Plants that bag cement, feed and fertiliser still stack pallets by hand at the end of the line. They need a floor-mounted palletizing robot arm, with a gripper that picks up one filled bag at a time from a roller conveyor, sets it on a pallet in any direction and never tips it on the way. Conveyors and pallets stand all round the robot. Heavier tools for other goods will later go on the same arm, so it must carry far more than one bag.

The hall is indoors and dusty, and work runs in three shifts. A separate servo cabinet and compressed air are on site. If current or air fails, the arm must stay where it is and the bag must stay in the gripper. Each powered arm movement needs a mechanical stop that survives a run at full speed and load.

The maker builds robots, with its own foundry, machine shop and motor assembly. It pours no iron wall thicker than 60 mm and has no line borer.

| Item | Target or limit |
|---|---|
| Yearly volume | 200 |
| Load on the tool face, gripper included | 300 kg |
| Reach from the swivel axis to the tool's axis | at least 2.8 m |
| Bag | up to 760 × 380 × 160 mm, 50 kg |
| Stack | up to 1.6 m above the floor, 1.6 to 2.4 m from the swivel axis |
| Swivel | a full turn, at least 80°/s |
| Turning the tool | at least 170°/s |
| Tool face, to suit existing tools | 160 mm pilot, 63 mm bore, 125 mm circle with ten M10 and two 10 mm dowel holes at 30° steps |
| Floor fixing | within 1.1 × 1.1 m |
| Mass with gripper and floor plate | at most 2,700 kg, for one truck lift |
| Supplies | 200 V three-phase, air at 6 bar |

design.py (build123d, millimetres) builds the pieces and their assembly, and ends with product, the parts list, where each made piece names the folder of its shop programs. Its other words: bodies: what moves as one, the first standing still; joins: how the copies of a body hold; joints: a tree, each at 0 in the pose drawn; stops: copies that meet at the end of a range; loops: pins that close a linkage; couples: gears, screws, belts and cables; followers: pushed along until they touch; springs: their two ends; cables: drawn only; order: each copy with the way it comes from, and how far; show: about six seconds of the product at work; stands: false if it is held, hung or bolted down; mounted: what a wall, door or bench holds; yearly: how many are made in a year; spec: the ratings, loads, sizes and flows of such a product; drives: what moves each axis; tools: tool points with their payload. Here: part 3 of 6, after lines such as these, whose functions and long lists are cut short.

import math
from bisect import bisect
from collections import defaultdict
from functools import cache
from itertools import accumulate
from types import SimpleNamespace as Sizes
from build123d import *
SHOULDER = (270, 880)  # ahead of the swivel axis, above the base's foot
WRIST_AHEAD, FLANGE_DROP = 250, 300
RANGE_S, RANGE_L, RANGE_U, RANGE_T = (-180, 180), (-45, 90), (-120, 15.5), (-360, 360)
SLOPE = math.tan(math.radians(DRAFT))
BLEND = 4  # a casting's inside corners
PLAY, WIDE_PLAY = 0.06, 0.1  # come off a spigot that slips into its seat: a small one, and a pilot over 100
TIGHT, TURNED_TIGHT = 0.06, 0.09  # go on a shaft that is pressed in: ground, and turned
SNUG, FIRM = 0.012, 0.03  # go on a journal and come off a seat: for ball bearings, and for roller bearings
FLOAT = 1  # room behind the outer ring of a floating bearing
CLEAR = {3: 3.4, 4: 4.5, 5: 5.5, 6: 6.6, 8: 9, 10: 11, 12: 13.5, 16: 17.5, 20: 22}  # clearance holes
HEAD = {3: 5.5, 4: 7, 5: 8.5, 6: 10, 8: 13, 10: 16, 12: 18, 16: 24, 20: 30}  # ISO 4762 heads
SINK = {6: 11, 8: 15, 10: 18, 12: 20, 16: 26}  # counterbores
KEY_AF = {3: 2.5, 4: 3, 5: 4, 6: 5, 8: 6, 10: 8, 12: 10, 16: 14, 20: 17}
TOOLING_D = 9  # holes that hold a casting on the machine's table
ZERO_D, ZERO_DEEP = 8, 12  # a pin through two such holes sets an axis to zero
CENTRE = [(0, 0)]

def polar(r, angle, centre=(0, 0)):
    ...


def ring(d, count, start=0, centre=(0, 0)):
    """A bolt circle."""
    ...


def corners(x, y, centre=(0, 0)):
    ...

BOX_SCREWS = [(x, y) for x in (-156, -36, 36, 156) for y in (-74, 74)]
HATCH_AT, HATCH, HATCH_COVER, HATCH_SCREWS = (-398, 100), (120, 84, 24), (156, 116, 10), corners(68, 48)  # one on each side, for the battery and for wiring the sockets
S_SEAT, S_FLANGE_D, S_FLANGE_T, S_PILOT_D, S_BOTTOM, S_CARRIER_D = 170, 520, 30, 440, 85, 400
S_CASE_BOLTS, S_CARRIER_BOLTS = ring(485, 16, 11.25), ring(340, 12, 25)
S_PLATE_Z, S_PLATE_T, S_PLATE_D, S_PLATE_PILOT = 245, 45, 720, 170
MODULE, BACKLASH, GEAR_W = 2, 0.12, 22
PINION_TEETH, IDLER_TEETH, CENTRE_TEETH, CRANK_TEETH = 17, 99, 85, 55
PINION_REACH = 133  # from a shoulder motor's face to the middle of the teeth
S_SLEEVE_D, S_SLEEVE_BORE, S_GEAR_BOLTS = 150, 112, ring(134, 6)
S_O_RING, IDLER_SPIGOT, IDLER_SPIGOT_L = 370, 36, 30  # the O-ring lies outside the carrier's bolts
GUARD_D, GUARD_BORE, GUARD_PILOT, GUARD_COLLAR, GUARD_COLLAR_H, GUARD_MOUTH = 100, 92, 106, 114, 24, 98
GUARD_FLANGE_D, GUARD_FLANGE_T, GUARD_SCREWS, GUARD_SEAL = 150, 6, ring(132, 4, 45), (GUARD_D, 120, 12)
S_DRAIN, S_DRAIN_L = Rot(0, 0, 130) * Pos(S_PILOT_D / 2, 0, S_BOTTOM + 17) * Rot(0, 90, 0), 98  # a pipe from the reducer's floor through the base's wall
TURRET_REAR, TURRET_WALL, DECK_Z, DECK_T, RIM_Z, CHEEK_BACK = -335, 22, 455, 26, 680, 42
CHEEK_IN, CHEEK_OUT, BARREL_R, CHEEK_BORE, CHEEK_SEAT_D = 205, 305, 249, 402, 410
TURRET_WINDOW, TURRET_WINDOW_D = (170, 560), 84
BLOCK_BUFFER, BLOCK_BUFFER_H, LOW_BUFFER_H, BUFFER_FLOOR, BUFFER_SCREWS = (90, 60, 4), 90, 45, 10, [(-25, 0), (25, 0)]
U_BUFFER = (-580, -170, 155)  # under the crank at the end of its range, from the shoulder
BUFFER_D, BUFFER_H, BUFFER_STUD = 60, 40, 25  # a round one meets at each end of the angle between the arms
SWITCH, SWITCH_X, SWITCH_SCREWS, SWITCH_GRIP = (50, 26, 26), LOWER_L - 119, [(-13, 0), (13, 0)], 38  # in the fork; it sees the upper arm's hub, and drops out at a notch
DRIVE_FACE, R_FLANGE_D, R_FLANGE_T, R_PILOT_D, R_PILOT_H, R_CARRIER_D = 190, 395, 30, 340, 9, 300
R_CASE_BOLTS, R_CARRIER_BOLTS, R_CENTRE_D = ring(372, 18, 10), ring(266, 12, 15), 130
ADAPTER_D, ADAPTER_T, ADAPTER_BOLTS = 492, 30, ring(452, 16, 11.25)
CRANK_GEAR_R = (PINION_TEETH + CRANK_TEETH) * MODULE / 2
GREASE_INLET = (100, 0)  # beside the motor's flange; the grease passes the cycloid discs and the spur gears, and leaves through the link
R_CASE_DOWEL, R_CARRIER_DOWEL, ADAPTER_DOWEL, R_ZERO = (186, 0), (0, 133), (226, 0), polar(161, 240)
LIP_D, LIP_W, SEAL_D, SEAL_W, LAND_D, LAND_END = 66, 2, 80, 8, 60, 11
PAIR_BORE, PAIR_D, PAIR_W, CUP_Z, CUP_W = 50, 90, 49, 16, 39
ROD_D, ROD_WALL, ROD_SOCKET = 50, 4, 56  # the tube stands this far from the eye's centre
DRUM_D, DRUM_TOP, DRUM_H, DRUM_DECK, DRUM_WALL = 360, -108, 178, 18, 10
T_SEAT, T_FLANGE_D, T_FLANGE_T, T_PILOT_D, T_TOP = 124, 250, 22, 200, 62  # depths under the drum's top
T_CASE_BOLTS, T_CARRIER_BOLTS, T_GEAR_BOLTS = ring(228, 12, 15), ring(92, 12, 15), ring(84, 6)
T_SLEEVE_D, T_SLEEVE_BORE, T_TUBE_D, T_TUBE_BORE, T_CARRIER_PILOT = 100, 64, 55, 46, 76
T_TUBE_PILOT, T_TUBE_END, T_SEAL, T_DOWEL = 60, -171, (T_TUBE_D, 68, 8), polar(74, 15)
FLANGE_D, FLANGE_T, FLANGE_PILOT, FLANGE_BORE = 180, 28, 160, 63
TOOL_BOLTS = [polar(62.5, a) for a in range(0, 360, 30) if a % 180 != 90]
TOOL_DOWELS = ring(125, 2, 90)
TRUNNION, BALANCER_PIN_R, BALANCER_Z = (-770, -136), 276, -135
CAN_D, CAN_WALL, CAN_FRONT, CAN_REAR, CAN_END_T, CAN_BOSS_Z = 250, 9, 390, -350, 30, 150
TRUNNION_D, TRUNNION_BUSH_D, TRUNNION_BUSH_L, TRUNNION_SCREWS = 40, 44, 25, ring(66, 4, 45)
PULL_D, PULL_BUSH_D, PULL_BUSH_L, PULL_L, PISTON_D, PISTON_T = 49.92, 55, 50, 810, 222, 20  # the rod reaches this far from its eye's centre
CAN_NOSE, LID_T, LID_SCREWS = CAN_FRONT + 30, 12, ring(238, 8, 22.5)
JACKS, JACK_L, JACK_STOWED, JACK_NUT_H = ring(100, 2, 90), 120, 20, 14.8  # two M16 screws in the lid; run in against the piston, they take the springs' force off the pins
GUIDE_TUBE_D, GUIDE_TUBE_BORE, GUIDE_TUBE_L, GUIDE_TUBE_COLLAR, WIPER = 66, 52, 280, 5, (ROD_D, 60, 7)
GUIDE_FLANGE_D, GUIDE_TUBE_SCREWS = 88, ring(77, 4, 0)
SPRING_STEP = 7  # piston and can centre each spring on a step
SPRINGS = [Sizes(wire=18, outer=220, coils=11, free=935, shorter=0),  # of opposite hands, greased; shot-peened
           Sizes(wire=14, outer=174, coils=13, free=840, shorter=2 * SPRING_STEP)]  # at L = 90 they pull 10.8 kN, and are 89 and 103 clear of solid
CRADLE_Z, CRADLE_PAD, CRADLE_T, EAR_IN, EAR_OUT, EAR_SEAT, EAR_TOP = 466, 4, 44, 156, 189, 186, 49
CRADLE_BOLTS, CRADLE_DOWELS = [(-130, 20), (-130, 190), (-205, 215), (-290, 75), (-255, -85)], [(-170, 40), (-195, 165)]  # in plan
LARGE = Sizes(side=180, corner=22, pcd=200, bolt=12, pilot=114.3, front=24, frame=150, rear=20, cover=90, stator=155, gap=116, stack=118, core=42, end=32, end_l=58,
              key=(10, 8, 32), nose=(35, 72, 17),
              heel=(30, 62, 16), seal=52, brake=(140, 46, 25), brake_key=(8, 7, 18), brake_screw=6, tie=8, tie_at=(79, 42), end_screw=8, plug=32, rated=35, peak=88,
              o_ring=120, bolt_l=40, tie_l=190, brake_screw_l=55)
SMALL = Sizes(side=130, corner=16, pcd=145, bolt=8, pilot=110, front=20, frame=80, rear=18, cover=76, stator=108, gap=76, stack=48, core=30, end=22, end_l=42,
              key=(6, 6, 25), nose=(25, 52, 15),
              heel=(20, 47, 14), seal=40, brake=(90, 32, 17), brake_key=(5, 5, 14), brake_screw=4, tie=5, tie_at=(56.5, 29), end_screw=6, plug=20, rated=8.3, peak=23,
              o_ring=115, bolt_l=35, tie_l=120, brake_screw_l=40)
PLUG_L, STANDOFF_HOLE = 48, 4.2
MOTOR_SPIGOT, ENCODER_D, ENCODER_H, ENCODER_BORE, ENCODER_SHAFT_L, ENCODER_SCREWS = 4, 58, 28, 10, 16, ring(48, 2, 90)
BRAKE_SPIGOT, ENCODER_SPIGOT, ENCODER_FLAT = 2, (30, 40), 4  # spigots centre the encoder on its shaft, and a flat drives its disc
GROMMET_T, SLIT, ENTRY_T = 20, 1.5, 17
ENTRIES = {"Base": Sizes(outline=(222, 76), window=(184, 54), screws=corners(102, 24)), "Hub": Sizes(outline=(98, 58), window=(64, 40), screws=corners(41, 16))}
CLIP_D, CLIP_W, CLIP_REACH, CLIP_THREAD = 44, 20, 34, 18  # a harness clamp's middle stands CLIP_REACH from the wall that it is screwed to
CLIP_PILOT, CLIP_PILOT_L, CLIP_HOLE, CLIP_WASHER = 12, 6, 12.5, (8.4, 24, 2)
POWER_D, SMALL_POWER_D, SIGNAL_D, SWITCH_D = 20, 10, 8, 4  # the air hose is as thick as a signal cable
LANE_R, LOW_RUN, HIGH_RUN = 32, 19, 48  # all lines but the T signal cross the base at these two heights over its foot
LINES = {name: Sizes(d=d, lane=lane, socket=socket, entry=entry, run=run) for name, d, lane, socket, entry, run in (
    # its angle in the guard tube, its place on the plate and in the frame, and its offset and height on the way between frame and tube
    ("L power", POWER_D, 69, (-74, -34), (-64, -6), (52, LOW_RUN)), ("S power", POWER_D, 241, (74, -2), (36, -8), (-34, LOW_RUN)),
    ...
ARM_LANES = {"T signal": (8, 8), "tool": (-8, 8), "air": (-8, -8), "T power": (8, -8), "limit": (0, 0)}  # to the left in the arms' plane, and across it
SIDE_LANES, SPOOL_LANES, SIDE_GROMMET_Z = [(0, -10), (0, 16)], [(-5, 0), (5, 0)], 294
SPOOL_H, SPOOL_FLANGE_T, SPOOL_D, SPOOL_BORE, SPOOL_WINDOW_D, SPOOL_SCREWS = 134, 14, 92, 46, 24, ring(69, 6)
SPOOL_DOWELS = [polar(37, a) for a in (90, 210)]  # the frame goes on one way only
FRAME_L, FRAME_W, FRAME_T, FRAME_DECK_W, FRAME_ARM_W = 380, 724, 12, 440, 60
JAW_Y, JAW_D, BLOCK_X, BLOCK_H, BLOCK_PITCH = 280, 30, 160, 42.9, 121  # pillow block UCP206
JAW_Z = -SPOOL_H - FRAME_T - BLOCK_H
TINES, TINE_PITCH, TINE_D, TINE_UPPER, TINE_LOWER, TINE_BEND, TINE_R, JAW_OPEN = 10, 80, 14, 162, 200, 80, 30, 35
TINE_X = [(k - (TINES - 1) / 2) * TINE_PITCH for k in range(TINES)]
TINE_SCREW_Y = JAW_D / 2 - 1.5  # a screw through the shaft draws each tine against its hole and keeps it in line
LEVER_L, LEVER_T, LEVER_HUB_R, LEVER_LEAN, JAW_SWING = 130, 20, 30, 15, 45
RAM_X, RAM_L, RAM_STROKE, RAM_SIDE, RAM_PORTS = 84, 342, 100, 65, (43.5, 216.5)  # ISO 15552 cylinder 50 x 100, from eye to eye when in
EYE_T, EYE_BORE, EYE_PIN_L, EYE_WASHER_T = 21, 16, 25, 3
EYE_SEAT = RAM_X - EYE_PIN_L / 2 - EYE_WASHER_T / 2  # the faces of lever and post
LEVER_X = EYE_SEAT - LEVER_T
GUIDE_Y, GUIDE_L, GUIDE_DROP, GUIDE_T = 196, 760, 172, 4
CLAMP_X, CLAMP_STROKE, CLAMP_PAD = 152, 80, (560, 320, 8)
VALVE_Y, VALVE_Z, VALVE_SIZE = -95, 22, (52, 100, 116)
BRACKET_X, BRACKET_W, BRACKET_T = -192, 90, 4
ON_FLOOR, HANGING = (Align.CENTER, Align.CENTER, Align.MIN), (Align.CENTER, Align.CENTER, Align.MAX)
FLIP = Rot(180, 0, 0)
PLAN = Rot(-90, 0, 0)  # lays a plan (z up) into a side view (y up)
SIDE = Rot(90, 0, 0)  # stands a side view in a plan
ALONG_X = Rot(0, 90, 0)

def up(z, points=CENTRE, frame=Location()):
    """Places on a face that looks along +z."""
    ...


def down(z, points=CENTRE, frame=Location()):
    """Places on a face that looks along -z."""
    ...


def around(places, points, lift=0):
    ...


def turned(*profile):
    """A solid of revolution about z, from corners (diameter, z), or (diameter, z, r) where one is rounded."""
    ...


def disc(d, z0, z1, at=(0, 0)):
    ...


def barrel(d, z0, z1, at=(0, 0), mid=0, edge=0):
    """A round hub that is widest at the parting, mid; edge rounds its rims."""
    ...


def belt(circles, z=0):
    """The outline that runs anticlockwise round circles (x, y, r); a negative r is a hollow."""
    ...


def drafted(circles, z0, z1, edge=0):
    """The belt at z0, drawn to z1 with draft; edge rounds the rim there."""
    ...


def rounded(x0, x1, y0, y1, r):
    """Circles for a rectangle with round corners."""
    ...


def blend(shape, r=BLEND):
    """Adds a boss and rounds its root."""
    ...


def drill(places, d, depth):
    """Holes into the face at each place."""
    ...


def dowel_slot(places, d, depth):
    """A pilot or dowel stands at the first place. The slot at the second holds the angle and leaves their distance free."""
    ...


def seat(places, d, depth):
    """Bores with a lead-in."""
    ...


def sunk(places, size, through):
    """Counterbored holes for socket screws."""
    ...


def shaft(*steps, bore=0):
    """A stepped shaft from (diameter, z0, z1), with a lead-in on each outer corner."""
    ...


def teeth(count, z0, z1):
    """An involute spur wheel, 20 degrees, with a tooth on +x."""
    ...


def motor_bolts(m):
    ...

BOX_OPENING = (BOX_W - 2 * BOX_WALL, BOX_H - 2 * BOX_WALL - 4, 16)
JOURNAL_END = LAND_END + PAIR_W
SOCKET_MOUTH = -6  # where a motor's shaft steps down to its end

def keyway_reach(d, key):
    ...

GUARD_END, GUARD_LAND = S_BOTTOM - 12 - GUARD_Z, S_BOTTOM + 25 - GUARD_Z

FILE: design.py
@cache
def make_guard_tube():
    """Pressed into the turret's deck; z = 0 is the top of its collar. Its end is hardened and ground for the seal that closes the gear chamber."""
    pilot = -GUARD_COLLAR_H - DECK_T
    with BuildPart() as tube:
        add(shaft((GUARD_D, GUARD_END, GUARD_LAND), (GUARD_D + 3, GUARD_LAND, pilot), (GUARD_PILOT + TURNED_TIGHT, pilot, -GUARD_COLLAR_H),
                  (GUARD_COLLAR, -GUARD_COLLAR_H, 0), bore=GUARD_BORE))
        seat(up(0), GUARD_MOUTH, GROMMET_T)
    return tube.part


@cache
def make_guard_flange():
    """It holds down the tube's collar and the grommet in its mouth."""
    with BuildPart() as flange:
        Cylinder(GUARD_FLANGE_D / 2, GUARD_FLANGE_T, align=ON_FLOOR)
        drill(up(GUARD_FLANGE_T), GUARD_BORE - 2, GUARD_FLANGE_T)
        drill(up(GUARD_FLANGE_T, GUARD_SCREWS), CLEAR[6], GUARD_FLANGE_T)
    return flange.part

GROMMETS = {  # the window, what the grommet stands over it, and each cable's place and diameter
    "Swivel": (Circle(GUARD_MOUTH / 2), 1, [(polar(LANE_R, line.lane), line.d) for line in LINES.values()]),
    "Turret": (Circle(TURRET_WINDOW_D / 2), 2, [*zip(SIDE_LANES, (POWER_D, SIGNAL_D))]),
    "Spool": (Circle(SPOOL_WINDOW_D / 2), 0.5, [(at, SIGNAL_D) for at in SPOOL_LANES]),
}


@cache
def make_grommet(name):
    """Squeezed into its window, it grips each cable, which goes in through a slit."""
    window, over, lanes = GROMMETS[name]
    with BuildPart() as grommet:
        with BuildSketch():
            add(window)
            offset(amount=over)
            for (x, y), d in lanes:
                with Locations(Pos(x, y) * Rot(0, 0, math.degrees(math.atan2(y, x)))):
                    Circle(d / 2, mode=Mode.SUBTRACT)
                    Rectangle(GUARD_D, SLIT, align=(Align.MIN, Align.CENTER), mode=Mode.SUBTRACT)
        extrude(amount=GROMMET_T)
    return grommet.part


# ---------------------------------------------------------------- spring balancer: x from the trunnions toward the eye

CAN_TOOLING = ring(120, 4, 45)  # tapped and plugged afterwards
SPRING_PILOTS = [spring.outer - 2 * spring.wire - 3 for spring in SPRINGS]
TRUNNION_AT = (SHOULDER[0] + TRUNNION[0], -BALANCER_Z, SHOULDER[1] + TRUNNION[1])  # the trunnions' middle in the turret's plan
EAR_SEATS = [Pos(*TRUNNION_AT) * Rot(side * 90, 0, 0) * Pos(0, 0, EAR_SEAT) for side in (1, -1)]
CRADLE_TOOLING = corners(80, 90, (-440, TRUNNION_AT[1]))
U_SEAT = SIDE * Pos(*SHOULDER) * Rot(0, 0, RANGE_U[1]) * Pos(*U_BUFFER) * PLAN


def can_skin(stock=0):
    with BuildPart() as skin:
        add(ALONG_X * turned((0, CAN_REAR - 20), (CAN_D + 8, CAN_REAR - 20), (CAN_D + 8, CAN_REAR + 24), (CAN_D, CAN_REAR + 40), (CAN_D, CAN_FRONT, 3 * BLEND),
                             (100, CAN_FRONT + 4, BLEND), (90, CAN_NOSE + stock), (0, CAN_NOSE + stock + 1.5 * bool(stock))))
        blend(barrel(92, -CAN_BOSS_Z - stock, CAN_BOSS_Z + stock), 2 * BLEND)
    return skin.part


def can_room(stock=0):
    bore, end = CAN_D - 2 * CAN_WALL, CAN_FRONT - CAN_END_T
    return ALONG_X * turned((0, CAN_REAR - 74), (CAN_D + 20, CAN_REAR - 70), (CAN_D + 20, CAN_REAR), (bore - 8, CAN_REAR), (bore - 8, CAN_REAR + 22),
                            (bore, CAN_REAR + 30), (bore, end - 5), (bore - 10, end),
                            *[(d, end - SPRING_STEP * (k + step)) for k, d in enumerate(SPRING_PILOTS) for step in (0, 1)],
                            (GUIDE_TUBE_D - 6, end - 2 * SPRING_STEP), (GUIDE_TUBE_D - 6, CAN_NOSE + 50), (0, CAN_NOSE + 52))


@cache
def make_balancer_can():
    with BuildPart() as can:
        add(can_skin())
        add(can_room(), mode=Mode.SUBTRACT)
        seat(up(CAN_NOSE, frame=ALONG_X), GUIDE_TUBE_D, CAN_NOSE - CAN_FRONT + CAN_END_T + 2 * SPRING_STEP)
        seat(up(CAN_BOSS_Z) + down(-CAN_BOSS_Z), TRUNNION_BUSH_D, TRUNNION_BUSH_L)
        drill(down(CAN_REAR, LID_SCREWS, ALONG_X), 6, 16)
        drill(up(CAN_NOSE, CAN_TOOLING, ALONG_X), 10, 80)
        drill(up(CAN_NOSE, GUIDE_TUBE_SCREWS, ALONG_X), 5, 14)
    return can.part


@cache
def make_rod_guide():
    """A bush at each end keeps rod, piston and springs clear of the can's wall. It slips into the nose, so the bushes keep their play. z = 0 lies on the nose."""
    with BuildPart() as guide:
        add(shaft((GUIDE_TUBE_D - 3, -GUIDE_TUBE_L, -74), (GUIDE_TUBE_D - PLAY, -74, 0), (GUIDE_FLANGE_D, 0, GUIDE_TUBE_COLLAR), bore=GUIDE_TUBE_BORE))
        drill(up(GUIDE_TUBE_COLLAR, GUIDE_TUBE_SCREWS), CLEAR[5], GUIDE_TUBE_COLLAR)
        drill(up(GUIDE_TUBE_COLLAR), *WIPER[1:])
        seat(up(GUIDE_TUBE_COLLAR - WIPER[2]) + down(-GUIDE_TUBE_L), PULL_BUSH_D, PULL_BUSH_L)
    return guide.part


@cache
def make_balancer_lid():
    with BuildPart() as lid:
        Cylinder(CAN_D / 2 + 4, LID_T, align=ON_FLOOR)
        drill(up(LID_T, LID_SCREWS), CLEAR[6], LID_T)
        drill(up(LID_T, JACKS), 16, LID_T)
    return lid.part


@cache
def make_balancer_rod():
    """x = 0 is its eye's centre."""
    with BuildPart() as rod:
        add(ALONG_X * disc(PULL_D, ROD_SOCKET, PULL_L))
        drill(up(PULL_L, frame=ALONG_X), 20, 36)
    return rod.part


@cache
def make_piston():
    """z = 0 is the outer spring's seat; the inner one sits on the first step."""
    with BuildPart() as piston:
        add(shaft((PISTON_D, -PISTON_T, 0), *[(d, k * SPRING_STEP, (k + 1) * SPRING_STEP) for k, d in enumerate(SPRING_PILOTS)], bore=CLEAR[20]))
        seat(up(2 * SPRING_STEP), ROD_D + 0.2, 2 * SPRING_STEP)
    return piston.part


@cache
def make_spring(k):
    length = SPRING_L - SPRINGS[k].shorter
    return disc(SPRINGS[k].outer, 0, length) - disc(SPRINGS[k].outer - 2 * SPRINGS[k].wire, 0, length)


TRUNNION_END = CAN_BOSS_Z - TRUNNION_BUSH_L + 1 - EAR_SEAT


def trunnion_blank():
    return shaft((TRUNNION_D - PLAY, TRUNNION_END, 0), (84, 0, 10))


@cache
def make_trunnion():
    """Hardened and ground; grease goes through it to the far end of its bush."""
    with BuildPart() as pin:
        add(trunnion_blank())
        drill(down(TRUNNION_END), 8, -TRUNNION_END)
        drill(up(10), 6, 10)
        sunk(up(10, TRUNNION_SCREWS), 6, 10)
    return pin.part


def cradle_skin(stock=0):
    """A foot, two ears and the post for the crank's buffer, in the turret's plan."""
    x, y, z = TRUNNION_AT
    top, low = z + EAR_TOP + stock, CRADLE_Z + CRADLE_T - 4
    lean = (z + EAR_TOP - low) * SLOPE
    (post_x, post_y, post_z), (length, width, _) = U_SEAT.position, BLOCK_BUFFER
    post = rounded(post_x - length / 2 - 3, post_x + length / 2 + 3, post_y - width / 2 - 1, post_y + width / 2 + 3, 6)
    foot = [(-548, y - 186, 20), (-400, y - 240, -34), (post_x - 44, post_y - 21, 12), (post_x + 42, post_y - 21, 12), (-124, y - 130, 20), (-124, y + 70, 20),
            (-200, y + 186, 20), (-548, y + 186, 20)]
    with BuildPart() as ears:
        add(SIDE * Solid.extrude(belt([(x, z, 54), (x - 52, low - 10, 10), (-206, low - 10, 10)], -400), (0, 0, 500)))
        add([Solid.extrude(Face(Wire.make_polygon([(-600, y + side * w, h)
                                                   for w, h in ((EAR_IN - lean, low), (EAR_OUT + lean, low), (EAR_OUT - stock * SLOPE, top),
                                                           (EAR_IN + stock * SLOPE, top))])), (400, 0, 0)) for side in (1, -1)], mode=Mode.INTERSECT)
    with BuildPart() as skin:
        add(drafted(foot, CRADLE_Z + CRADLE_PAD, CRADLE_Z + CRADLE_T, 4))
        add(drafted([(a, b, 22) for a, b in CRADLE_BOLTS], CRADLE_Z + CRADLE_PAD, CRADLE_Z - stock))
        add(drafted(rounded(-510, -370, y - 66, y + 66, 30), CRADLE_Z + 60, CRADLE_Z - 10), mode=Mode.SUBTRACT)
        add([ears.part, drafted(post, low - 4, post_z + 20).split(Plane(U_SEAT), Keep.BOTTOM)])
        add(drafted(rounded(post_x - 26, post_x + 26, post_y - 11, post_y + 13, 8), CRADLE_Z - 10, CRADLE_Z + 60), mode=Mode.SUBTRACT)  # a core hollows the post
    return skin.part


@cache
def make_cradle():
    with BuildPart() as cradle:
        add(cradle_skin())
        drill(around(EAR_SEATS, CENTRE, 10), 86, 10)
        seat(EAR_SEATS, TRUNNION_D, 36)
        drill(around(EAR_SEATS, TRUNNION_SCREWS), 6, 16)
        sunk(up(CRADLE_Z + CRADLE_T, CRADLE_BOLTS), 16, CRADLE_T)
        drill(down(CRADLE_Z, CRADLE_DOWELS[:1]), 12, 16)
        dowel_slot(down(CRADLE_Z, CRADLE_DOWELS), 12, 16)
        drill(around([U_SEAT], BUFFER_SCREWS), 10, 18)
        drill(up(CRADLE_Z + CRADLE_T, CRADLE_TOOLING), TOOLING_D, CRADLE_T)
    return cradle.part


# ---------------------------------------------------------------- servo motors, in two sizes

for m in (LARGE, SMALL):
    m.frame_end = m.front + m.frame
    m.brake_z = m.frame_end + m.rear
    m.encoder_z = m.brake_z + m.brake[1]
    m.top = m.brake_z + m.cover
    m.stack_z = m.front + 14
    m.ties = [polar(math.hypot(*m.tie_at), math.degrees(math.atan2(m.tie_at[1], m.tie_at[0])) + a) for a in (0, 90, 180, 270)]
    m.tie_hole = m.tie + 1  # as extruded in the frame
    m.brake_screws = ring(m.brake[0] - 16, 3, 90)
    m.lead_hole = (0, 14 - m.brake[0] / 2)
    m.plug_at = Pos(0, -m.side / 2, m.frame_end - 21) * Rot(90, 0, 0) * Rot(0, 0, 180)
END_THREAD = 18
MOTORS = {"Large": LARGE, "Small": SMALL}
COVER_FLANGE_T, COVER_WALL, COVER_END_T, SIGNAL_PLUG, PLUG_THREAD, ANGLED_PLUG = 10, 5, 8, 16, 10, (-42, 17)


def motor_outline(m):
    """A square whose corners are cut back for the mounting screws' driver."""
    bolt, free, side = m.pcd / 2 / math.sqrt(2), HEAD[m.bolt] / 2 + 2.5, m.side / 2
    quarter = [(side - 4, bolt - free - 4, 4), (bolt, bolt, -free), (bolt - free - 4, side - 4, 4)]
    return [(*polar(math.hypot(x, y), math.degrees(math.atan2(y, x)) + a), r) for a in (0, 90, 180, 270) for x, y, r in quarter]


@cache
def make_front_shield(size):
    m = MOTORS[size]
    with BuildPart() as shield:
        with BuildSketch():
            RectangleRounded(m.side, m.side, m.corner)
        extrude(amount=m.front)
        add([shaft((m.pilot - WIDE_PLAY, -MOTOR_SPIGOT, 2)), shaft((m.stator - WIDE_PLAY, 4, m.front + MOTOR_SPIGOT))])
        ring_groove(FLIP, m.o_ring)
        inside = up(m.front + MOTOR_SPIGOT)
        seat(inside, m.nose[1] - SNUG, m.nose[2])
        drill(inside, m.seal, m.nose[2] + 9)
        drill(inside, m.nose[0] + 3, m.front + 2 * MOTOR_SPIGOT)
        drill(up(m.front, motor_bolts(m)), CLEAR[m.bolt], m.front)
        drill(up(m.front, m.ties), m.tie, 14)
    return shield.part


@cache
def make_motor_frame(size):
    m = MOTORS[size]
    with BuildPart() as frame:
        extrude(belt(motor_outline(m), m.front), m.frame, dir=(0, 0, 1))
        seat(up(m.frame_end) + down(m.front), m.stator, m.frame)
        drill(up(m.frame_end, m.ties), m.tie_hole, m.frame)
        drill([m.plug_at], m.plug, 20)
    return frame.part


@cache
def make_rear_shield(size):
    m = MOTORS[size]
    with BuildPart() as shield:
        extrude(belt(motor_outline(m), m.frame_end), m.rear, dir=(0, 0, 1))
        add(shaft((m.stator - WIDE_PLAY, m.frame_end - MOTOR_SPIGOT, m.frame_end + 4)))
        seat(down(m.frame_end - MOTOR_SPIGOT), m.heel[1], m.heel[2] + FLOAT)
        seat(up(m.brake_z), m.heel[1] - 10, m.rear)
        drill(up(m.brake_z, m.ties), CLEAR[m.tie], m.rear)
        drill(up(m.brake_z, m.brake_screws), m.brake_screw, 14)
        drill(up(m.brake_z, [m.lead_hole]), 6, m.rear + MOTOR_SPIGOT)
    return shield.part


def keyseat(d, key, place):
    """For a DIN 6885 key on the +x side of a shaft along z."""
    add(place * Pos(d / 2 - 0.6 * key[1], 0) * make_key(key, 2), mode=Mode.SUBTRACT)


def motor_shaft_blank(m):
    rotor_end, heel = m.stack_z + m.stack, m.frame_end - MOTOR_SPIGOT
    return shaft((m.end - 0.02, -m.end_l, SOCKET_MOUTH), (m.nose[0] + SNUG, SOCKET_MOUTH, m.front + MOTOR_SPIGOT), (m.core + 4, m.front + MOTOR_SPIGOT, m.stack_z),
                 (m.core + TIGHT, m.stack_z, rotor_end),
                 (m.heel[0] + 6, rotor_end, heel), (m.heel[0] + SNUG, heel, m.brake_z + 2), (m.brake[2] - 0.02, m.brake_z + 2, m.encoder_z),
                 (ENCODER_BORE - 0.02, m.encoder_z, m.encoder_z + ENCODER_SHAFT_L))


def motor_keys(m):
    """Shaft diameter, key and its middle, for pinion and brake."""
    return [(m.end, m.key, SOCKET_MOUTH - 6 - m.key[2] / 2), (m.brake[2], m.brake_key, m.brake_z + 12)]


@cache
def make_motor_shaft(size):
    m = MOTORS[size]
    with BuildPart() as part:
        add(motor_shaft_blank(m))
        for d, key, z in motor_keys(m):
            keyseat(d, key, Pos(0, 0, z))
        with Locations((ENCODER_FLAT, 0, m.encoder_z + 4)):
            Box(ENCODER_BORE, ENCODER_BORE, ENCODER_SHAFT_L, align=(Align.MIN, Align.CENTER, Align.MIN), mode=Mode.SUBTRACT)
        drill(up(m.encoder_z + ENCODER_SHAFT_L), 4, 9)
        drill(down(-m.end_l), m.end_screw, END_THREAD)
    return part.part


def cover_steps(m):
    """Inside: the widths round brake and encoder, and the height of the step between them."""
    return m.brake[0] + 10, ENCODER_D + 30, m.encoder_z + 10


def motor_cover_room(m):
    wide, slim, step = cover_steps(m)
    return turned((0, m.brake_z - 30), (wide - 1, m.brake_z - 30), (wide + 0.4, m.brake_z - 3), (wide - 3, step, 2), (slim, step, 2), (slim - 2, m.top - COVER_END_T, 3),
                  (0, m.top - COVER_END_T))


def motor_cover_skin(m, stock=0):
    wide, slim, step = cover_steps(m)
    wide, slim, step = wide + 2 * COVER_WALL, slim + 2 * COVER_WALL, step + COVER_WALL
    with BuildPart() as skin:
        add(drafted([(x, y, r + stock * SLOPE) for x, y, r in motor_outline(m)], m.brake_z - stock, m.brake_z + COVER_FLANGE_T))
        add(turned((0, m.brake_z + 2), (wide, m.brake_z + 2), (wide - 3, step, 2), (slim, step, 2), (slim - 2, m.top - 4), (slim - 10 - 2 * stock, m.top + stock),
                   (0, m.top + stock)))
    return skin.part


@cache
def make_motor_cover(size):
    m = MOTORS[size]
    with BuildPart() as cover:
        add(motor_cover_skin(m))
        add(motor_cover_room(m), mode=Mode.SUBTRACT)
        drill(up(m.brake_z + COVER_FLANGE_T, m.ties), CLEAR[m.tie], COVER_FLANGE_T)
        drill(up(m.top), SIGNAL_PLUG, COVER_END_T)
    return cover.part


# ---------------------------------------------------------------- connector plate and battery board

PANEL, GASKET_T, PANEL_T = (364, 166), 2, 4
TRUNK_AT, TRUNK_CUT, TRUNK_SCREWS = [(-74, 0), (74, 0)], (35, 112), corners(16, 65)  # bulkhead housings, size 24 B
EARTH_AT, ENCODERS_AT, USER_AT, AIR_AT = (-150, 40), (14, 8), (-4, -40), (-28, 42)
BOARD, BOARD_AT, BOARD_HOLES, STANDOFF_H = (64, 70, 1.6), (130, 0), corners(27, 30), 10
PACK, PACK_SCREWS, PACK_EAR_T = (58, 50, 15), [(0, -33), (0, 33)], 4
PACK_AT = FLIP * Rot(0, 0, 90)  # on the inner face of its cover


@cache
def make_connector_plate():
    with BuildPart() as plate:
        with BuildSketch():
            RectangleRounded(*PANEL, 8)
            with Locations(*TRUNK_AT):
                RectangleRounded(*TRUNK_CUT, 1.5, mode=Mode.SUBTRACT)
        extrude(amount=PANEL_T)
        drill(up(PANEL_T, BOX_SCREWS), CLEAR[6], PANEL_T)
        drill(around(up(PANEL_T, TRUNK_AT), TRUNK_SCREWS), 4, PANEL_T)
        drill(up(PANEL_T, [USER_AT, AIR_AT]), 20.5, PANEL_T)
        drill(up(PANEL_T, [ENCODERS_AT]), 32.5, PANEL_T)
        drill(up(PANEL_T, [EARTH_AT]), 6, PANEL_T)
        drill(around(up(PANEL_T, [BOARD_AT]), BOARD_HOLES), STANDOFF_HOLE, PANEL_T)
    return plate.part


@cache
def make_gasket():
    with BuildPart() as gasket:
        with BuildSketch():
            RectangleRounded(*PANEL, 8)
            RectangleRounded(*BOX_OPENING, mode=Mode.SUBTRACT)
        extrude(amount=GASKET_T)
        drill(up(GASKET_T, BOX_SCREWS), CLEAR[6], GASKET_T)
    return gasket.part


@cache
def make_hatch_cover(battery=False):
    with BuildPart() as cover:
        with BuildSketch():
            RectangleRounded(*HATCH_COVER)
        extrude(amount=PANEL_T)
        drill(up(PANEL_T, HATCH_SCREWS), CLEAR[6], PANEL_T)
        if battery:
            drill(around([PACK_AT], PACK_SCREWS), 4, PANEL_T)
    return cover.part


@cache
def make_hatch_gasket():
    with BuildPart() as gasket:
        with BuildSketch():
            RectangleRounded(*HATCH_COVER)
            RectangleRounded(*HATCH, mode=Mode.SUBTRACT)
        extrude(amount=GASKET_T)
        drill(up(GASKET_T, HATCH_SCREWS), CLEAR[6], GASKET_T)
    return gasket.part


@cache
def make_battery_board():
    with BuildPart() as board:
        Box(*BOARD, align=ON_FLOOR)
        drill(up(BOARD[2], BOARD_HOLES), 3.2, BOARD[2])
    return board.part


# ---------------------------------------------------------------- gripper

HALVES = [Rot(0, 0, 0), Rot(0, 0, 180)]
FRAME_Z = -SPOOL_H - FRAME_T
JAW = Pos(0, JAW_Y, JAW_Z) * Rot(JAW_OPEN, 0, 0)
ON_SHAFT = Location(Plane((0, 0, 0), (0, -1, 0), (1, 0, 0)))  # z along the jaw's shaft, x toward its key
LEVER_TIP, JAW_KEY = polar(LEVER_L, LEVER_LEAN - JAW_OPEN - 90), (8, 7, 28)
RAM_NOSE = (JAW_Y - LEVER_L * math.sin(math.radians(LEVER_LEAN)), JAW_Z + LEVER_L * math.cos(math.radians(LEVER_LEAN)))
RAM_Y, POST_H, POST_T, POST_W, POST_BACK = RAM_NOSE[0] - RAM_L, round(RAM_NOSE[1] + SPOOL_H, 2), 25, 55, 14
POST_X, POST_Y = EYE_SEAT - POST_T / 2, RAM_Y - POST_BACK
POST_SCREWS, GUIDE_SCREWS = [(0, -17), (0, 17)], [(x, GUIDE_Y - 28) for x in (-140, 0, 140)]
BLOCK_SCREWS, CLAMP_SCREWS = [(0, -BLOCK_PITCH / 2), (0, BLOCK_PITCH / 2)], corners(16.25, 16.25)
BRACKET_SCREWS, VALVE_SCREWS = [(BRACKET_X + 30, VALVE_Y + y) for y in (-28, 28)], corners(44, 30)
FRAME_WINDOWS = [(0, y) for y in (-105, 105)]
SPOOL_WINDOWS = [Pos(0, 0, -50) * Rot(side * 90, 0, 0) * Pos(0, 0, SPOOL_D / 2) for side in (1, -1)]
VALVE_FACE = Pos(BRACKET_X, VALVE_Y, VALVE_Z) * Rot(0, -90, 0)


@cache
def make_spool():
    with BuildPart() as spool:
        add(shaft((SPOOL_BORE + 10 - 0.3, -SPOOL_H - 5, -SPOOL_H), (SPOOL_D, -SPOOL_H, -SPOOL_FLANGE_T), (FLANGE_PILOT, -SPOOL_FLANGE_T, 0), (FLANGE_BORE - PLAY, 0, 6),
                  bore=SPOOL_BORE))
        drill(up(0, TOOL_BOLTS), CLEAR[10], SPOOL_FLANGE_T)
        drill(up(0, TOOL_DOWELS[:1]), 10, SPOOL_FLANGE_T)
        drill(down(-SPOOL_H, SPOOL_SCREWS), 10, 24)
        drill(down(-SPOOL_H, SPOOL_DOWELS), 8, 10)
        drill(SPOOL_WINDOWS, SPOOL_WINDOW_D, SPOOL_D / 2)
    return spool.part


def frame_outline():
    x, y, arm = FRAME_L / 2, FRAME_W / 2, FRAME_L / 2 - FRAME_ARM_W
    half = [(x - 14, y - 14, 14), (arm + 14, y - 14, 14), (arm - 12, FRAME_DECK_W / 2 + 12, -12), (12 - arm, FRAME_DECK_W / 2 + 12, -12), (-arm - 14, y - 14, 14),
            (14 - x, y - 14, 14)]
    return half + [(-a, -b, r) for a, b, r in half]


@cache
def make_gripper_frame():
    with BuildPart() as frame:
        extrude(belt(frame_outline()), FRAME_T, dir=(0, 0, 1))
        with BuildSketch():
            with Locations(*FRAME_WINDOWS):
                RectangleRounded(70, 80, 14)
        extrude(amount=FRAME_T, mode=Mode.SUBTRACT)
        drill(up(FRAME_T), SPOOL_BORE + 10, FRAME_T)
        drill(up(FRAME_T, SPOOL_SCREWS), CLEAR[10], FRAME_T)
        drill(up(FRAME_T, SPOOL_DOWELS[:1]), 8, FRAME_T)
        dowel_slot(up(FRAME_T, SPOOL_DOWELS), 8, FRAME_T)
        drill(around(up(FRAME_T, corners(BLOCK_X, JAW_Y)), BLOCK_SCREWS), 12, FRAME_T)
        drill(up(FRAME_T, BRACKET_SCREWS), 8, FRAME_T)
        for half in HALVES:
            drill(up(FRAME_T, GUIDE_SCREWS, half), 8, FRAME_T)
            drill(around(up(FRAME_T, [(POST_X, POST_Y)], half), POST_SCREWS), CLEAR[10], FRAME_T)
            drill(up(FRAME_T, [(CLAMP_X, 0)], half), 15, FRAME_T)
            drill(around(up(FRAME_T, [(CLAMP_X, 0)], half), CLAMP_SCREWS), CLEAR[6], FRAME_T)
    return frame.part


@cache
def make_jaw_shaft():
    with BuildPart() as jaw:
        add(ON_SHAFT * disc(JAW_D, TINE_X[0] - 22, TINE_X[-1] + 22))
        drill(up(JAW_D / 2, [(x, 0) for x in TINE_X]), TINE_D + 0.5, JAW_D)
        drill([Pos(x, JAW_D / 2) * PLAN for x in TINE_X], CLEAR[6], JAW_D / 2)
        drill([Pos(x, JAW_D / 2) * PLAN for x in TINE_X], SINK[6], JAW_D / 2 - TINE_SCREW_Y)
        keyseat(JAW_D, JAW_KEY, ON_SHAFT * Pos(0, 0, LEVER_X + LEVER_T / 2))
    return jaw.part


@cache
def make_tine():
    with BuildPart() as tine:
        with BuildLine(Plane.YZ) as path:
            FilletPolyline((0, JAW_D / 2), (0, -TINE_UPPER), polar(TINE_LOWER, -90 - TINE_BEND, (0, -TINE_UPPER)), radius=TINE_R)
        with BuildSketch(Plane.XY.offset(JAW_D / 2)):
            Circle(TINE_D / 2)
        sweep(path=path.line)
        drill([Pos(0, TINE_D / 2) * PLAN], 6, TINE_D + 1)
    return tine.part


LEVER_OUTLINE = [(0, 0, LEVER_HUB_R), (*LEVER_TIP, 16)]
LEVER_SET = Pos(0, LEVER_HUB_R, LEVER_T / 2) * PLAN


@cache
def make_lever():
    with BuildPart() as lever:
        extrude(belt(LEVER_OUTLINE), LEVER_T, dir=(0, 0, 1))
        drill(up(LEVER_T), JAW_D + PLAY, LEVER_T)
        Box(keyway_reach(JAW_D, JAW_KEY), JAW_KEY[0], LEVER_T, align=(Align.MIN, Align.CENTER, Align.MIN), mode=Mode.SUBTRACT)
        drill(up(LEVER_T, [LEVER_TIP]), 12, LEVER_T)
        drill([LEVER_SET], 8, 20)
    return lever.part


POST_EYE = Pos(POST_T / 2, POST_BACK, POST_H) * ALONG_X


@cache
def make_ram_post():
    with BuildPart() as post:
        Box(POST_T, POST_W, POST_H + 16, align=ON_FLOOR)
        drill([POST_EYE], 12, POST_T)
        drill(down(0, POST_SCREWS), 10, 24)
    return post.part


def angle_section(t, foot, leg):
    """A sheet bent to a right angle with an inner radius of 1.5 t; the outer corner is the origin, the foot runs along +x and the leg along +y."""
    with BuildSketch() as bent:
        Polygon((0, 0), (foot, 0), (foot, t), (t, t), (t, leg), (0, leg), align=None)
        fillet(bent.vertices().sort_by_distance((0, 0))[0], 2.5 * t)
        fillet(bent.vertices().sort_by_distance((t, t))[0], 1.5 * t)
    return bent.sketch


GUIDE_FOOT, GUIDE_TOP_L, GUIDE_BAR_H, GUIDE_WINDOW = 44, 340, 32, (280, 50, 104)  # the window's length, height and drop


@cache
def make_side_guide():
    """It keeps the bag in place while the tines swing out. z = 0 lies under the frame."""
    with BuildPart() as guide:
        extrude(Plane((GUIDE_L / 2, GUIDE_Y, 0), (0, -1, 0), (1, 0, 0)) * angle_section(GUIDE_T, GUIDE_FOOT, GUIDE_DROP), -GUIDE_L)
        with BuildSketch(Plane.XZ):
            with Locations(*[(side * (GUIDE_L + GUIDE_TOP_L) / 4, (GUIDE_BAR_H - GUIDE_DROP) / 2) for side in (1, -1)]):
                Rectangle((GUIDE_L - GUIDE_TOP_L) / 2, GUIDE_DROP - GUIDE_BAR_H)
            with Locations((0, -GUIDE_WINDOW[2])):
                RectangleRounded(*GUIDE_WINDOW[:2], 10)
        extrude(amount=-GUIDE_Y, mode=Mode.SUBTRACT)
        drill(up(0, GUIDE_SCREWS), CLEAR[8], GUIDE_T)
    return guide.part


BRACKET_FOOT, BRACKET_H = 46, SPOOL_H + VALVE_Z + 56


@cache
def make_valve_bracket():
    with BuildPart() as bracket:
        extrude(Plane((BRACKET_X, VALVE_Y + BRACKET_W / 2, -SPOOL_H), (1, 0, 0), (0, -1, 0)) * angle_section(BRACKET_T, BRACKET_FOOT, BRACKET_H), BRACKET_W)
        drill(up(BRACKET_T - SPOOL_H, BRACKET_SCREWS), CLEAR[8], BRACKET_T)
        drill(around([VALVE_FACE], VALVE_SCREWS), CLEAR[5], BRACKET_T)
    return bracket.part


@cache
def make_clamp_pad():
    with BuildPart() as pad:
        with BuildSketch():
            RectangleRounded(*CLAMP_PAD[:2], 30)
        extrude(amount=CLAMP_PAD[2])
        drill(up(CLAMP_PAD[2], [(-CLAMP_X, 0), (CLAMP_X, 0)]), CLEAR[8], CLAMP_PAD[2])
    return pad.part


# ---------------------------------------------------------------- bought parts, drawn simply


def hexagon(af, z0, z1):
    return Solid.extrude(Face(Wire.make_polygon([(*polar(af / math.sqrt(3), 60 * k), z0) for k in range(6)])), (0, 0, z1 - z0))


@cache
def make_screw(d, length):
    return turned((0, -length), (d - min(1.2, d / 4), -length), (d, 0.6 - length), (d, 0), (HEAD[d], 0), (HEAD[d], 0.9 * d), (0.88 * HEAD[d], d),
                  (0, d)) - hexagon(KEY_AF[d], 0.45 * d, d)


@cache
def make_jack_screw():
    return turned((0, -JACK_L), (14.8, -JACK_L), (16, 0.6 - JACK_L), (16, 0), (0, 0)) + hexagon(24, 0, 10)


@cache
def make_set_screw(d, length):
    return turned((0, -length), (d - 1.2, -length), (d, 0.6 - length), (d, 0), (0, 0)) - hexagon(d / 2, -0.4 * length, 0)


@cache
def make_relief_valve():
    """Its ball and spring aren't drawn."""
    return make_set_screw(10, 10) - disc(3, -10, 0)


@cache
def make_shoulder_screw():
    return turned((0, -EYE_PIN_L - 18), (12, -EYE_PIN_L - 18), (12, -EYE_PIN_L), (EYE_BORE - 0.04, -EYE_PIN_L), (EYE_BORE - 0.04, 0), (24, 0), (24, 11),
                  (0, 11)) - hexagon(8, 5, 11)


@cache
def make_dowel(d, length):
    return turned((0, 0), (0.8 * d, 0), (d, d / 10), (d, length - d / 10), (0.8 * d, length), (0, length))


@cache
def make_diamond_pin(d, shank, head):
    """Its head bears on two narrow lands and is relieved along x"""
    land, waist = d / 4, 0.7 * d
    with BuildPart() as pin:
        add(make_dowel(d, shank + head))
        with BuildSketch(Plane.XY.offset(shank)):
            Polygon((waist / 2, 0), (land / 2, d / 2), (-land / 2, d / 2), (-waist / 2, 0), (-land / 2, -d / 2), (land / 2, -d / 2), align=None)
            Circle((d - PLAY) / 2, mode=Mode.INTERSECT)
        add(extrude(amount=head, mode=Mode.PRIVATE) + disc(d + 1, 0, shank), mode=Mode.INTERSECT)
    return pin.part


@cache
def make_ring(bore, d, width):
    return disc(d, 0, width) - disc(bore, 0, width)


@cache
def make_o_ring(bore):
    return Solid.make_torus(bore / 2 + 1.5, 1.5)


def groove_of(bore):
    """An O-ring's groove: inner and outer diameter, and depth."""
    return bore - 1, bore + 7, 2.4


def ring_groove(place, bore):
    add(place * FLIP * make_ring(*groove_of(bore)), mode=Mode.SUBTRACT)


@cache
def make_key(key, more=0):
    """On the +x side of a shaft along z."""
    ends = [(0, side * (key[2] - key[0]) / 2, key[0] / 2) for side in (1, -1)]
    return Solid.extrude(Plane.YZ * belt(ends), (key[1] + more, 0, 0))


@cache
def make_seal(bore, d, w):
    return turned((bore + 3, 0), (d, 0), (d, w), (d - 4, w), (d - 4, 2), (bore + 6, 2), (bore + 5, w - 1), (bore + 2, w - 1), (bore - 0.3, 0.7 * w))


@cache
def make_ball_ring(bore, d, w, outer):
    """The balls are drawn as a band on the inner ring."""
    inner, race, gap = bore + 0.28 * (d - bore), bore + 0.74 * (d - bore), 0.06 * outer
    track = [(inner + gap, 0), (inner + gap, 0.25 * w - gap), (race + gap, 0.25 * w - gap), (race + gap, 0.75 * w + gap), (inner + gap, 0.75 * w + gap), (inner + gap, w)]
    return turned((d if outer else bore, 0), *track, (d if outer else bore, w))


@cache
def make_pair_ring(outer):
    middle, gap = CUP_Z + CUP_W / 2, 0.06 * outer
    track = [(84 + gap, CUP_Z + 1), (75 + gap, middle - 2), (75 + gap, middle + 2), (84 + gap, CUP_Z + CUP_W - 1)]
    if outer:
        return turned((PAIR_D, CUP_Z), (84.1, CUP_Z), *track, (84.1, CUP_Z + CUP_W), (PAIR_D, CUP_Z + CUP_W))
    return turned((PAIR_BORE, LAND_END), (66, LAND_END), (66, CUP_Z + 1), *track, (66, CUP_Z + CUP_W - 1), (66, JOURNAL_END), (PAIR_BORE, JOURNAL_END))


@cache
def make_buffer():
    return turned((0, -BUFFER_STUD), (10, -BUFFER_STUD), (10, 0), (BUFFER_D, 0), (BUFFER_D, BUFFER_H - 3), (BUFFER_D - 6, BUFFER_H), (0, BUFFER_H))


@cache
def make_block_buffer(height):
    with BuildPart() as block:
        with BuildSketch():
            RectangleRounded(*BLOCK_BUFFER)
        extrude(amount=height)
        chamfer(block.faces().sort_by(Axis.Z)[-1].edges(), 3)
        drill(up(height, BUFFER_SCREWS), CLEAR[10], height)
        drill(up(height, BUFFER_SCREWS), SINK[10], height - BUFFER_FLOOR)
    return block.part


@cache
def make_limit_switch():
    """It senses along +x."""
    with BuildPart() as switch:
        Box(*SWITCH, align=ON_FLOOR)
        drill(down(0, SWITCH_SCREWS), 6, 15)
    return switch.part

@cache
def make_swivel_case():
    with BuildPart() as case:
        bore, rib = S_CARRIER_D + 0.1, S_CARRIER_D - 90
        add(turned((GUARD_D + 3, S_BOTTOM), (S_PILOT_D - 3, S_BOTTOM), (S_PILOT_D - WIDE_PLAY, S_BOTTOM + 3), (S_PILOT_D - WIDE_PLAY, S_SEAT), (S_FLANGE_D, S_SEAT),
                   (S_FLANGE_D, S_SEAT + S_FLANGE_T), (S_PILOT_D + 6, S_SEAT + S_FLANGE_T), (S_PILOT_D + 6, S_PLATE_Z - 8), (bore, S_PLATE_Z - 8), (bore, 190),
                   (rib, 190), (rib, 150), (bore, 150), (bore, 105), (GUARD_D + 3, 105)))
        drill(down(S_BOTTOM), *GUARD_SEAL[1:])
        drill([S_DRAIN], 10, 30)
        drill(up(S_SEAT + S_FLANGE_T, S_CASE_BOLTS), CLEAR[12], S_FLANGE_T)
    return case.part


@cache
def make_swivel_carrier():
    with BuildPart() as carrier:
        add(turned((S_SLEEVE_D + 0.1, 108), (S_CARRIER_D, 108), (S_CARRIER_D, 149.9), (S_CARRIER_D - 100, 149.9), (S_CARRIER_D - 100, 190.1), (S_CARRIER_D, 190.1), (S_CARRIER_D, S_PLATE_Z),
                   (S_PLATE_PILOT - WIDE_PLAY, S_PLATE_Z),
                   (S_PLATE_PILOT - WIDE_PLAY, S_PLATE_Z + 8), (S_SLEEVE_D + 0.1, S_PLATE_Z + 8)))
        drill(up(S_PLATE_Z, S_CARRIER_BOLTS), 16, 28)
        ring_groove(Pos(0, 0, S_PLATE_Z), S_O_RING)
    return carrier.part


@cache
def make_drain_pipe():
    """With its cap; z = 0 is the port's face."""
    return turned((6, -8), (10, -8), (10, S_DRAIN_L), (0, S_DRAIN_L), (0, S_DRAIN_L - 2), (6, S_DRAIN_L - 2)) + hexagon(14, S_DRAIN_L - 2, S_DRAIN_L + 10)


def make_sleeve(d, bore, pilot, z0, z1, screws, size):
    """The hollow input of a reducer."""
    with BuildPart() as sleeve:
        add(shaft((d, z0, z1), (pilot - PLAY, z1, z1 + 6), bore=bore))
        drill(up(z1, screws), size, 16)
    return sleeve.part


R_LENGTH = CHEEK_OUT - DRIVE_FACE
CRANK_GEARS = ring(2 * CRANK_GEAR_R, 3, 90)


@cache
def make_shoulder_case():
    with BuildPart() as case:
        bore = R_CARRIER_D + 0.1
        add(turned((bore, -8), (R_PILOT_D - 2, -8), (R_PILOT_D - WIDE_PLAY, -7), (R_PILOT_D - WIDE_PLAY, 0), (R_FLANGE_D, 0), (R_FLANGE_D, R_FLANGE_T), (344, R_FLANGE_T),
                   (344, R_LENGTH - 12), (bore, R_LENGTH - 12),
                   (bore, 80), (187, 80), (187, 44), (bore, 44)))
        drill(up(R_FLANGE_T, R_CASE_BOLTS), CLEAR[12], R_FLANGE_T)
        drill(up(R_FLANGE_T, [R_CASE_DOWEL]), 12, R_FLANGE_T)
        drill(up(R_LENGTH - 12, [R_ZERO]), ZERO_D, ZERO_DEEP)
        ring_groove(FLIP, 345)
    return case.part


@cache
def make_shoulder_carrier():
    with BuildPart() as carrier:
        add(turned((64, 25), (266, 25), (266, -6), (R_CARRIER_D, -6), (R_CARRIER_D, 43.9), (160, 43.9), (160, 80.1), (R_CARRIER_D, 80.1), (R_CARRIER_D, R_LENGTH),
                   (R_CENTRE_D, R_LENGTH), (R_CENTRE_D, R_LENGTH - 10), (64, R_LENGTH - 10)))
        add([disc(d, z0, z1, at) for at in CRANK_GEARS for d, z0, z1 in ((30.06, 20, 100), (44, 43.9, 80.1))], mode=Mode.SUBTRACT)
        drill(up(R_LENGTH, R_CARRIER_BOLTS), 16, 28)
        drill(up(R_LENGTH, [R_CARRIER_DOWEL]), 12, 20)
        drill([Pos(*GREASE_INLET, R_LENGTH) * Rot(0, 21, 0) * Pos(0, 0, 2), Pos(-87, 0, 44)], 7, 42)  # grease ways to and from the cycloid discs
        ring_groove(Pos(0, 0, R_LENGTH), 220)
    return carrier.part


@cache
def make_crank_gear():
    """A spur gear on one of the reducer's three eccentric shafts."""
    middle = R_LENGTH + ADAPTER_T - PINION_REACH
    return teeth(CRANK_TEETH, middle - GEAR_W / 2, middle + GEAR_W / 2) + shaft((30, middle, 44), (42, 44, 80), (30, 80, 99))


@cache
def make_wrist_case():
    with BuildPart() as case:
        low = -T_SEAT - T_FLANGE_T
        add(turned((T_SLEEVE_D + 0.1, -T_TOP), (T_PILOT_D - 3, -T_TOP), (T_PILOT_D - WIDE_PLAY, -T_TOP - 3), (T_PILOT_D - WIDE_PLAY, -T_SEAT), (T_FLANGE_D, -T_SEAT),
                   (T_FLANGE_D, low), (204, low), (204, low - 14), (170.1, low - 14),
                   (170.1, -122), (140, -122), (140, -102), (170.1, -102), (170.1, -80), (T_SLEEVE_D + 0.1, -80)))
        drill(down(low, T_CASE_BOLTS), CLEAR[10], T_FLANGE_T)
        ring_groove(Pos(0, 0, -T_SEAT), 204)
    return case.part


T_OUTPUT = -FLANGE_DROP - DRUM_TOP + FLANGE_T


@cache
def make_wrist_carrier():
    with BuildPart() as carrier:
        add(turned((T_TUBE_D + 3, T_OUTPUT - 5), (T_CARRIER_PILOT - PLAY, T_OUTPUT - 5), (T_CARRIER_PILOT - PLAY, T_OUTPUT), (170, T_OUTPUT), (170, -122.1),
                   (134, -122.1), (134, -101.9), (170, -101.9), (170, -82),
                   (T_SLEEVE_D + 0.1, -82), (T_SLEEVE_D + 0.1, -134), (T_TUBE_D + 3, -134)))
        drill(down(T_OUTPUT - 5), *T_SEAL[1:])
        drill(down(T_OUTPUT, [T_DOWEL]), 10, 10)
        drill(down(T_OUTPUT, T_CARRIER_BOLTS), 10, 22)
    return carrier.part


@cache
def make_stator(size):
    m = MOTORS[size]
    z0, z1, inner, outer = m.stack_z, m.stack_z + m.stack, m.gap + 4, m.stator - 14
    return turned((m.gap, z0), (inner, z0), (inner, z0 - 8), (outer, z0 - 8), (outer, z0), (m.stator - WIDE_PLAY, z0), (m.stator - WIDE_PLAY, z1), (outer, z1),
                  (outer, z1 + 8), (inner, z1 + 8), (inner, z1), (m.gap, z1))


@cache
def make_brake(size):
    m = MOTORS[size]
    d, h, bore = m.brake
    with BuildPart() as brake:
        add(turned((bore + 14, 0), (d, 0), (d, h), (bore + 2, h), (bore + 2, 22), (bore + 14, 22), (bore + 14, 13), (d - 30, 13), (d - 30, 6), (bore + 14, 6)))
        add(FLIP * make_ring(bore + 14, m.heel[1] - 10 - PLAY, BRAKE_SPIGOT + 1))
        drill(up(h), ENCODER_SPIGOT[1], BRAKE_SPIGOT + 0.5)
        drill(up(h, m.brake_screws), CLEAR[m.brake_screw], h)
        drill(up(h, ENCODER_SCREWS), 3, 9)
    return brake.part


@cache
def make_brake_disc(size):
    (d, _, bore), key = MOTORS[size].brake, MOTORS[size].brake_key
    keyway = Pos(0, -key[0] / 2) * Solid.make_box(keyway_reach(bore, key), key[0], 22)
    return turned((bore, 2), (bore + 12, 2), (bore + 12, 6.2), (d - 32, 6.2), (d - 32, 12.8), (bore + 12, 12.8), (bore + 12, 21), (bore, 21)) - keyway


@cache
def make_encoder():
    with BuildPart() as encoder:
        add(turned((17, 0), (ENCODER_D, 0), (ENCODER_D, ENCODER_H), (9, ENCODER_H), (9, 24), (17, 24), (17, 16), (40, 16), (40, 12), (17, 12)))
        add(FLIP * make_ring(ENCODER_SPIGOT[0], ENCODER_SPIGOT[1] - PLAY, BRAKE_SPIGOT))
        drill(up(ENCODER_H, ENCODER_SCREWS), CLEAR[3], ENCODER_H)
    return encoder.part


@cache
def make_code_disc():
    return turned((ENCODER_BORE, 0.5), (16, 0.5), (16, 13), (38, 13), (38, 15), (16, 15), (16, 19), (CLEAR[4], 19), (CLEAR[4], ENCODER_SHAFT_L),
                  (ENCODER_BORE, ENCODER_SHAFT_L)) + Pos(ENCODER_FLAT + 0.02, -4, 6) * Solid.make_box(2, 8, ENCODER_SHAFT_L - 6)


@cache
def make_plug(d, thread):
    """A keyed round socket with its plug on; z = 0 is the face it is screwed into."""
    return turned((0, -thread), (d, -thread), (d, 0), (d + 8, 0), (d + 8, 4), (d + 2, 4), (d + 2, 12), (d + 12, 12), (d + 12, 28), (d + 4, 30),
                  (d - 2, PLUG_L), (0, PLUG_L))


@cache
def make_angled_plug(d, thread):
    """A keyed round socket with an angled plug on; its cable leaves along -y."""
    return turned((0, -thread), (d, -thread), (d, 0), (d + 10, 0), (d + 10, 27), (d + 4, 31), (0, 31)) + Pos(0, 0, ANGLED_PLUG[1]) * SIDE * disc(18, 0, -ANGLED_PLUG[0])


@cache
def make_trunk_socket():
    with BuildPart() as housing:
        Box(43, 140, 4, align=ON_FLOOR)
        Box(TRUNK_CUT[0] + 6, TRUNK_CUT[1] + 6, 28, align=ON_FLOOR)
        Box(TRUNK_CUT[0] - 2, TRUNK_CUT[1] - 2, 20, align=HANGING)
        with Locations((0, 0, 28)):
            Box(TRUNK_CUT[0] - 2, TRUNK_CUT[1] - 2, 14, align=HANGING, mode=Mode.SUBTRACT)
        drill(up(4, TRUNK_SCREWS), CLEAR[4], 4)
    return housing.part


@cache
def make_air_inlet():
    return shaft((20, -16, 0), (26, 0, 8), (16, 8, 26), bore=10)


@cache
def make_nut(d, af, height):
    return hexagon(af, 0, height) - disc(d, 0, height)


@cache
def make_ring_terminal():
    """The wire leaves along +x."""
    with BuildPart() as terminal:
        with BuildSketch():
            Circle(6)
            Rectangle(13, 4.8, align=(Align.MIN, Align.CENTER))
            Circle(3.2, mode=Mode.SUBTRACT)
        extrude(amount=1)
        add(Pos(12.2, 0, 2.8) * ALONG_X * make_ring(3.6, 5.6, 6.2))
    return terminal.part


@cache
def make_edge_guard():
    """A U that grips the guard tube's end, which is z = 0."""
    inside, outside = GUARD_BORE + 0.4, GUARD_D - 0.4
    return turned((inside - 5, -3, 2), (outside + 5, -3, 2), (outside + 5, 9), (outside, 9), (outside, 0), (inside, 0), (inside, 9), (inside - 5, 9))


def entry_lanes(name):
    """Each line's place in an entry frame, and its diameter."""
    if name == "Hub":
        return [((-left, across), LINES[line].d) for line, (left, across) in ARM_LANES.items()]
    return [(line.entry, line.d) for line in LINES.values()]


@cache
def make_entry_frame(name):
    """Two halves, whose rubber inserts grip each line."""
    with BuildPart() as frame:
        with BuildSketch():
            RectangleRounded(*ENTRIES[name].outline, 5)
        extrude(amount=ENTRY_T)
        drill(up(ENTRY_T, ENTRIES[name].screws), CLEAR[5], ENTRY_T)
        for at, d in entry_lanes(name):
            drill(up(ENTRY_T, [at]), d, ENTRY_T)
    return frame.part


@cache
def make_harness_clamp():
    """Its boss stands on z = 0 and its pilot enters the wall. The lines run along x; its hinged band closes a slit rubber insert on each."""
    middle = Pos(0, 0, CLIP_REACH) * ALONG_X
    with BuildPart() as clamp:
        add([middle * disc(CLIP_D, -CLIP_W / 2, CLIP_W / 2), shaft((CLIP_PILOT, -CLIP_PILOT_L, 0), (CLIP_W - 1, 0, CLIP_REACH - CLIP_D / 2 + 3))])
        for line, at in ARM_LANES.items():
            drill(up(CLIP_W / 2, [at], middle), LINES[line].d, CLIP_W)
        drill(down(-CLIP_PILOT_L), 8, CLIP_THREAD)
    return clamp.part


@cache
def make_standoff():
    """z = 0 is the sheet's far face."""
    return turned((3, 0), (STANDOFF_HOLE, 0), (STANDOFF_HOLE, STANDOFF_H), (3, STANDOFF_H))


@cache
def make_battery_pack():
    with BuildPart() as pack:
        Box(*PACK, align=ON_FLOOR)
    return pack.part


@cache
def make_battery_holder():
    """A cup with two ears; the pack's lead passes its floor."""
    length, width, height = PACK
    with BuildPart() as holder:
        Box(length + 4, width + 4, height + 2, align=ON_FLOOR)
        Box(14, math.dist(*PACK_SCREWS) + 12, PACK_EAR_T, align=ON_FLOOR)
        Box(length + 0.4, width + 0.4, height, align=ON_FLOOR, mode=Mode.SUBTRACT)
        drill(up(PACK_EAR_T, PACK_SCREWS), CLEAR[4], PACK_EAR_T)
        drill(up(height + 2), 10, 2)
    return holder.part


def ram_eye(x):
    return disc(38, -EYE_T / 2, EYE_T / 2, (x, 0)) - disc(EYE_BORE, -EYE_T, EYE_T, (x, 0))


PORTS = {"Ram": Sizes(d=13.16, pitch=1.337, thread=7, af=16, axis=14.5), "Clamp": Sizes(d=9.73, pitch=0.907, thread=6, af=13, axis=14)}  # G1/4 and G1/8
ELBOW_REACH = 21
RAM_ELBOWS = [Location(Plane((x, RAM_SIDE / 2, 0), (0, 0, 1), (0, 1, 0))) for x in RAM_PORTS]


@cache
def make_air_elbow(name):
    """z = 0 is the port's face; the hose goes in from +x."""
    port = PORTS[name]
    with BuildPart() as elbow:
        add([disc(port.d, -port.thread, 0), hexagon(port.af, 0, 5), disc(12.8, 5, port.axis + 6.4), Pos(0, 0, port.axis) * ALONG_X * disc(12, 0, ELBOW_REACH)])
        drill([Pos(ELBOW_REACH, 0, port.axis) * ALONG_X], 6, ELBOW_REACH)
        drill(down(-port.thread), 4.2, port.thread + port.axis + 2)
    return elbow.part


@cache
def make_ram():
    """x from the rear eye, z along its pin."""
    with BuildPart() as ram:
        for x0, x1, side, r in ((17, 60, RAM_SIDE, 8), (60, 200, 58, 14), (200, 233, RAM_SIDE, 8)):
            with BuildSketch(Plane.YZ.offset(x0)):
                RectangleRounded(side, side, r)
            extrude(amount=x1 - x0)
        with Locations((14, 0, 0)):
            Box(10, 30, EYE_T - 6)
        add([ram_eye(0), ALONG_X * disc(40, 233, 260)])
        add(disc(24, RAM_SIDE / 2 - 1, RAM_SIDE / 2 + 18, (RAM_PORTS[1], 0)))  # the end lock, whose pin isn't drawn
        add(ALONG_X * turned((0, 70), (50.1, 70), (50.1, 70 + 24 + RAM_STROKE), (20.06, 70 + 24 + RAM_STROKE), (20.06, 261), (0, 261)), mode=Mode.SUBTRACT)
        drill(RAM_ELBOWS, PORTS["Ram"].d, 10)
    return ram.part


@cache
def make_ram_rod():
    return ALONG_X * turned((0, 70), (50, 70), (50, 94), (20, 94), (20, RAM_L - 72), (24, RAM_L - 72), (24, RAM_L - 56), (20, RAM_L - 56), (20, RAM_L - 12),
                            (0, RAM_L - 12)) + ram_eye(RAM_L)


CLAMP_SIDE, CLAMP_H, CLAMP_REACH = 47, CLAMP_STROKE + 44, FRAME_T + 16
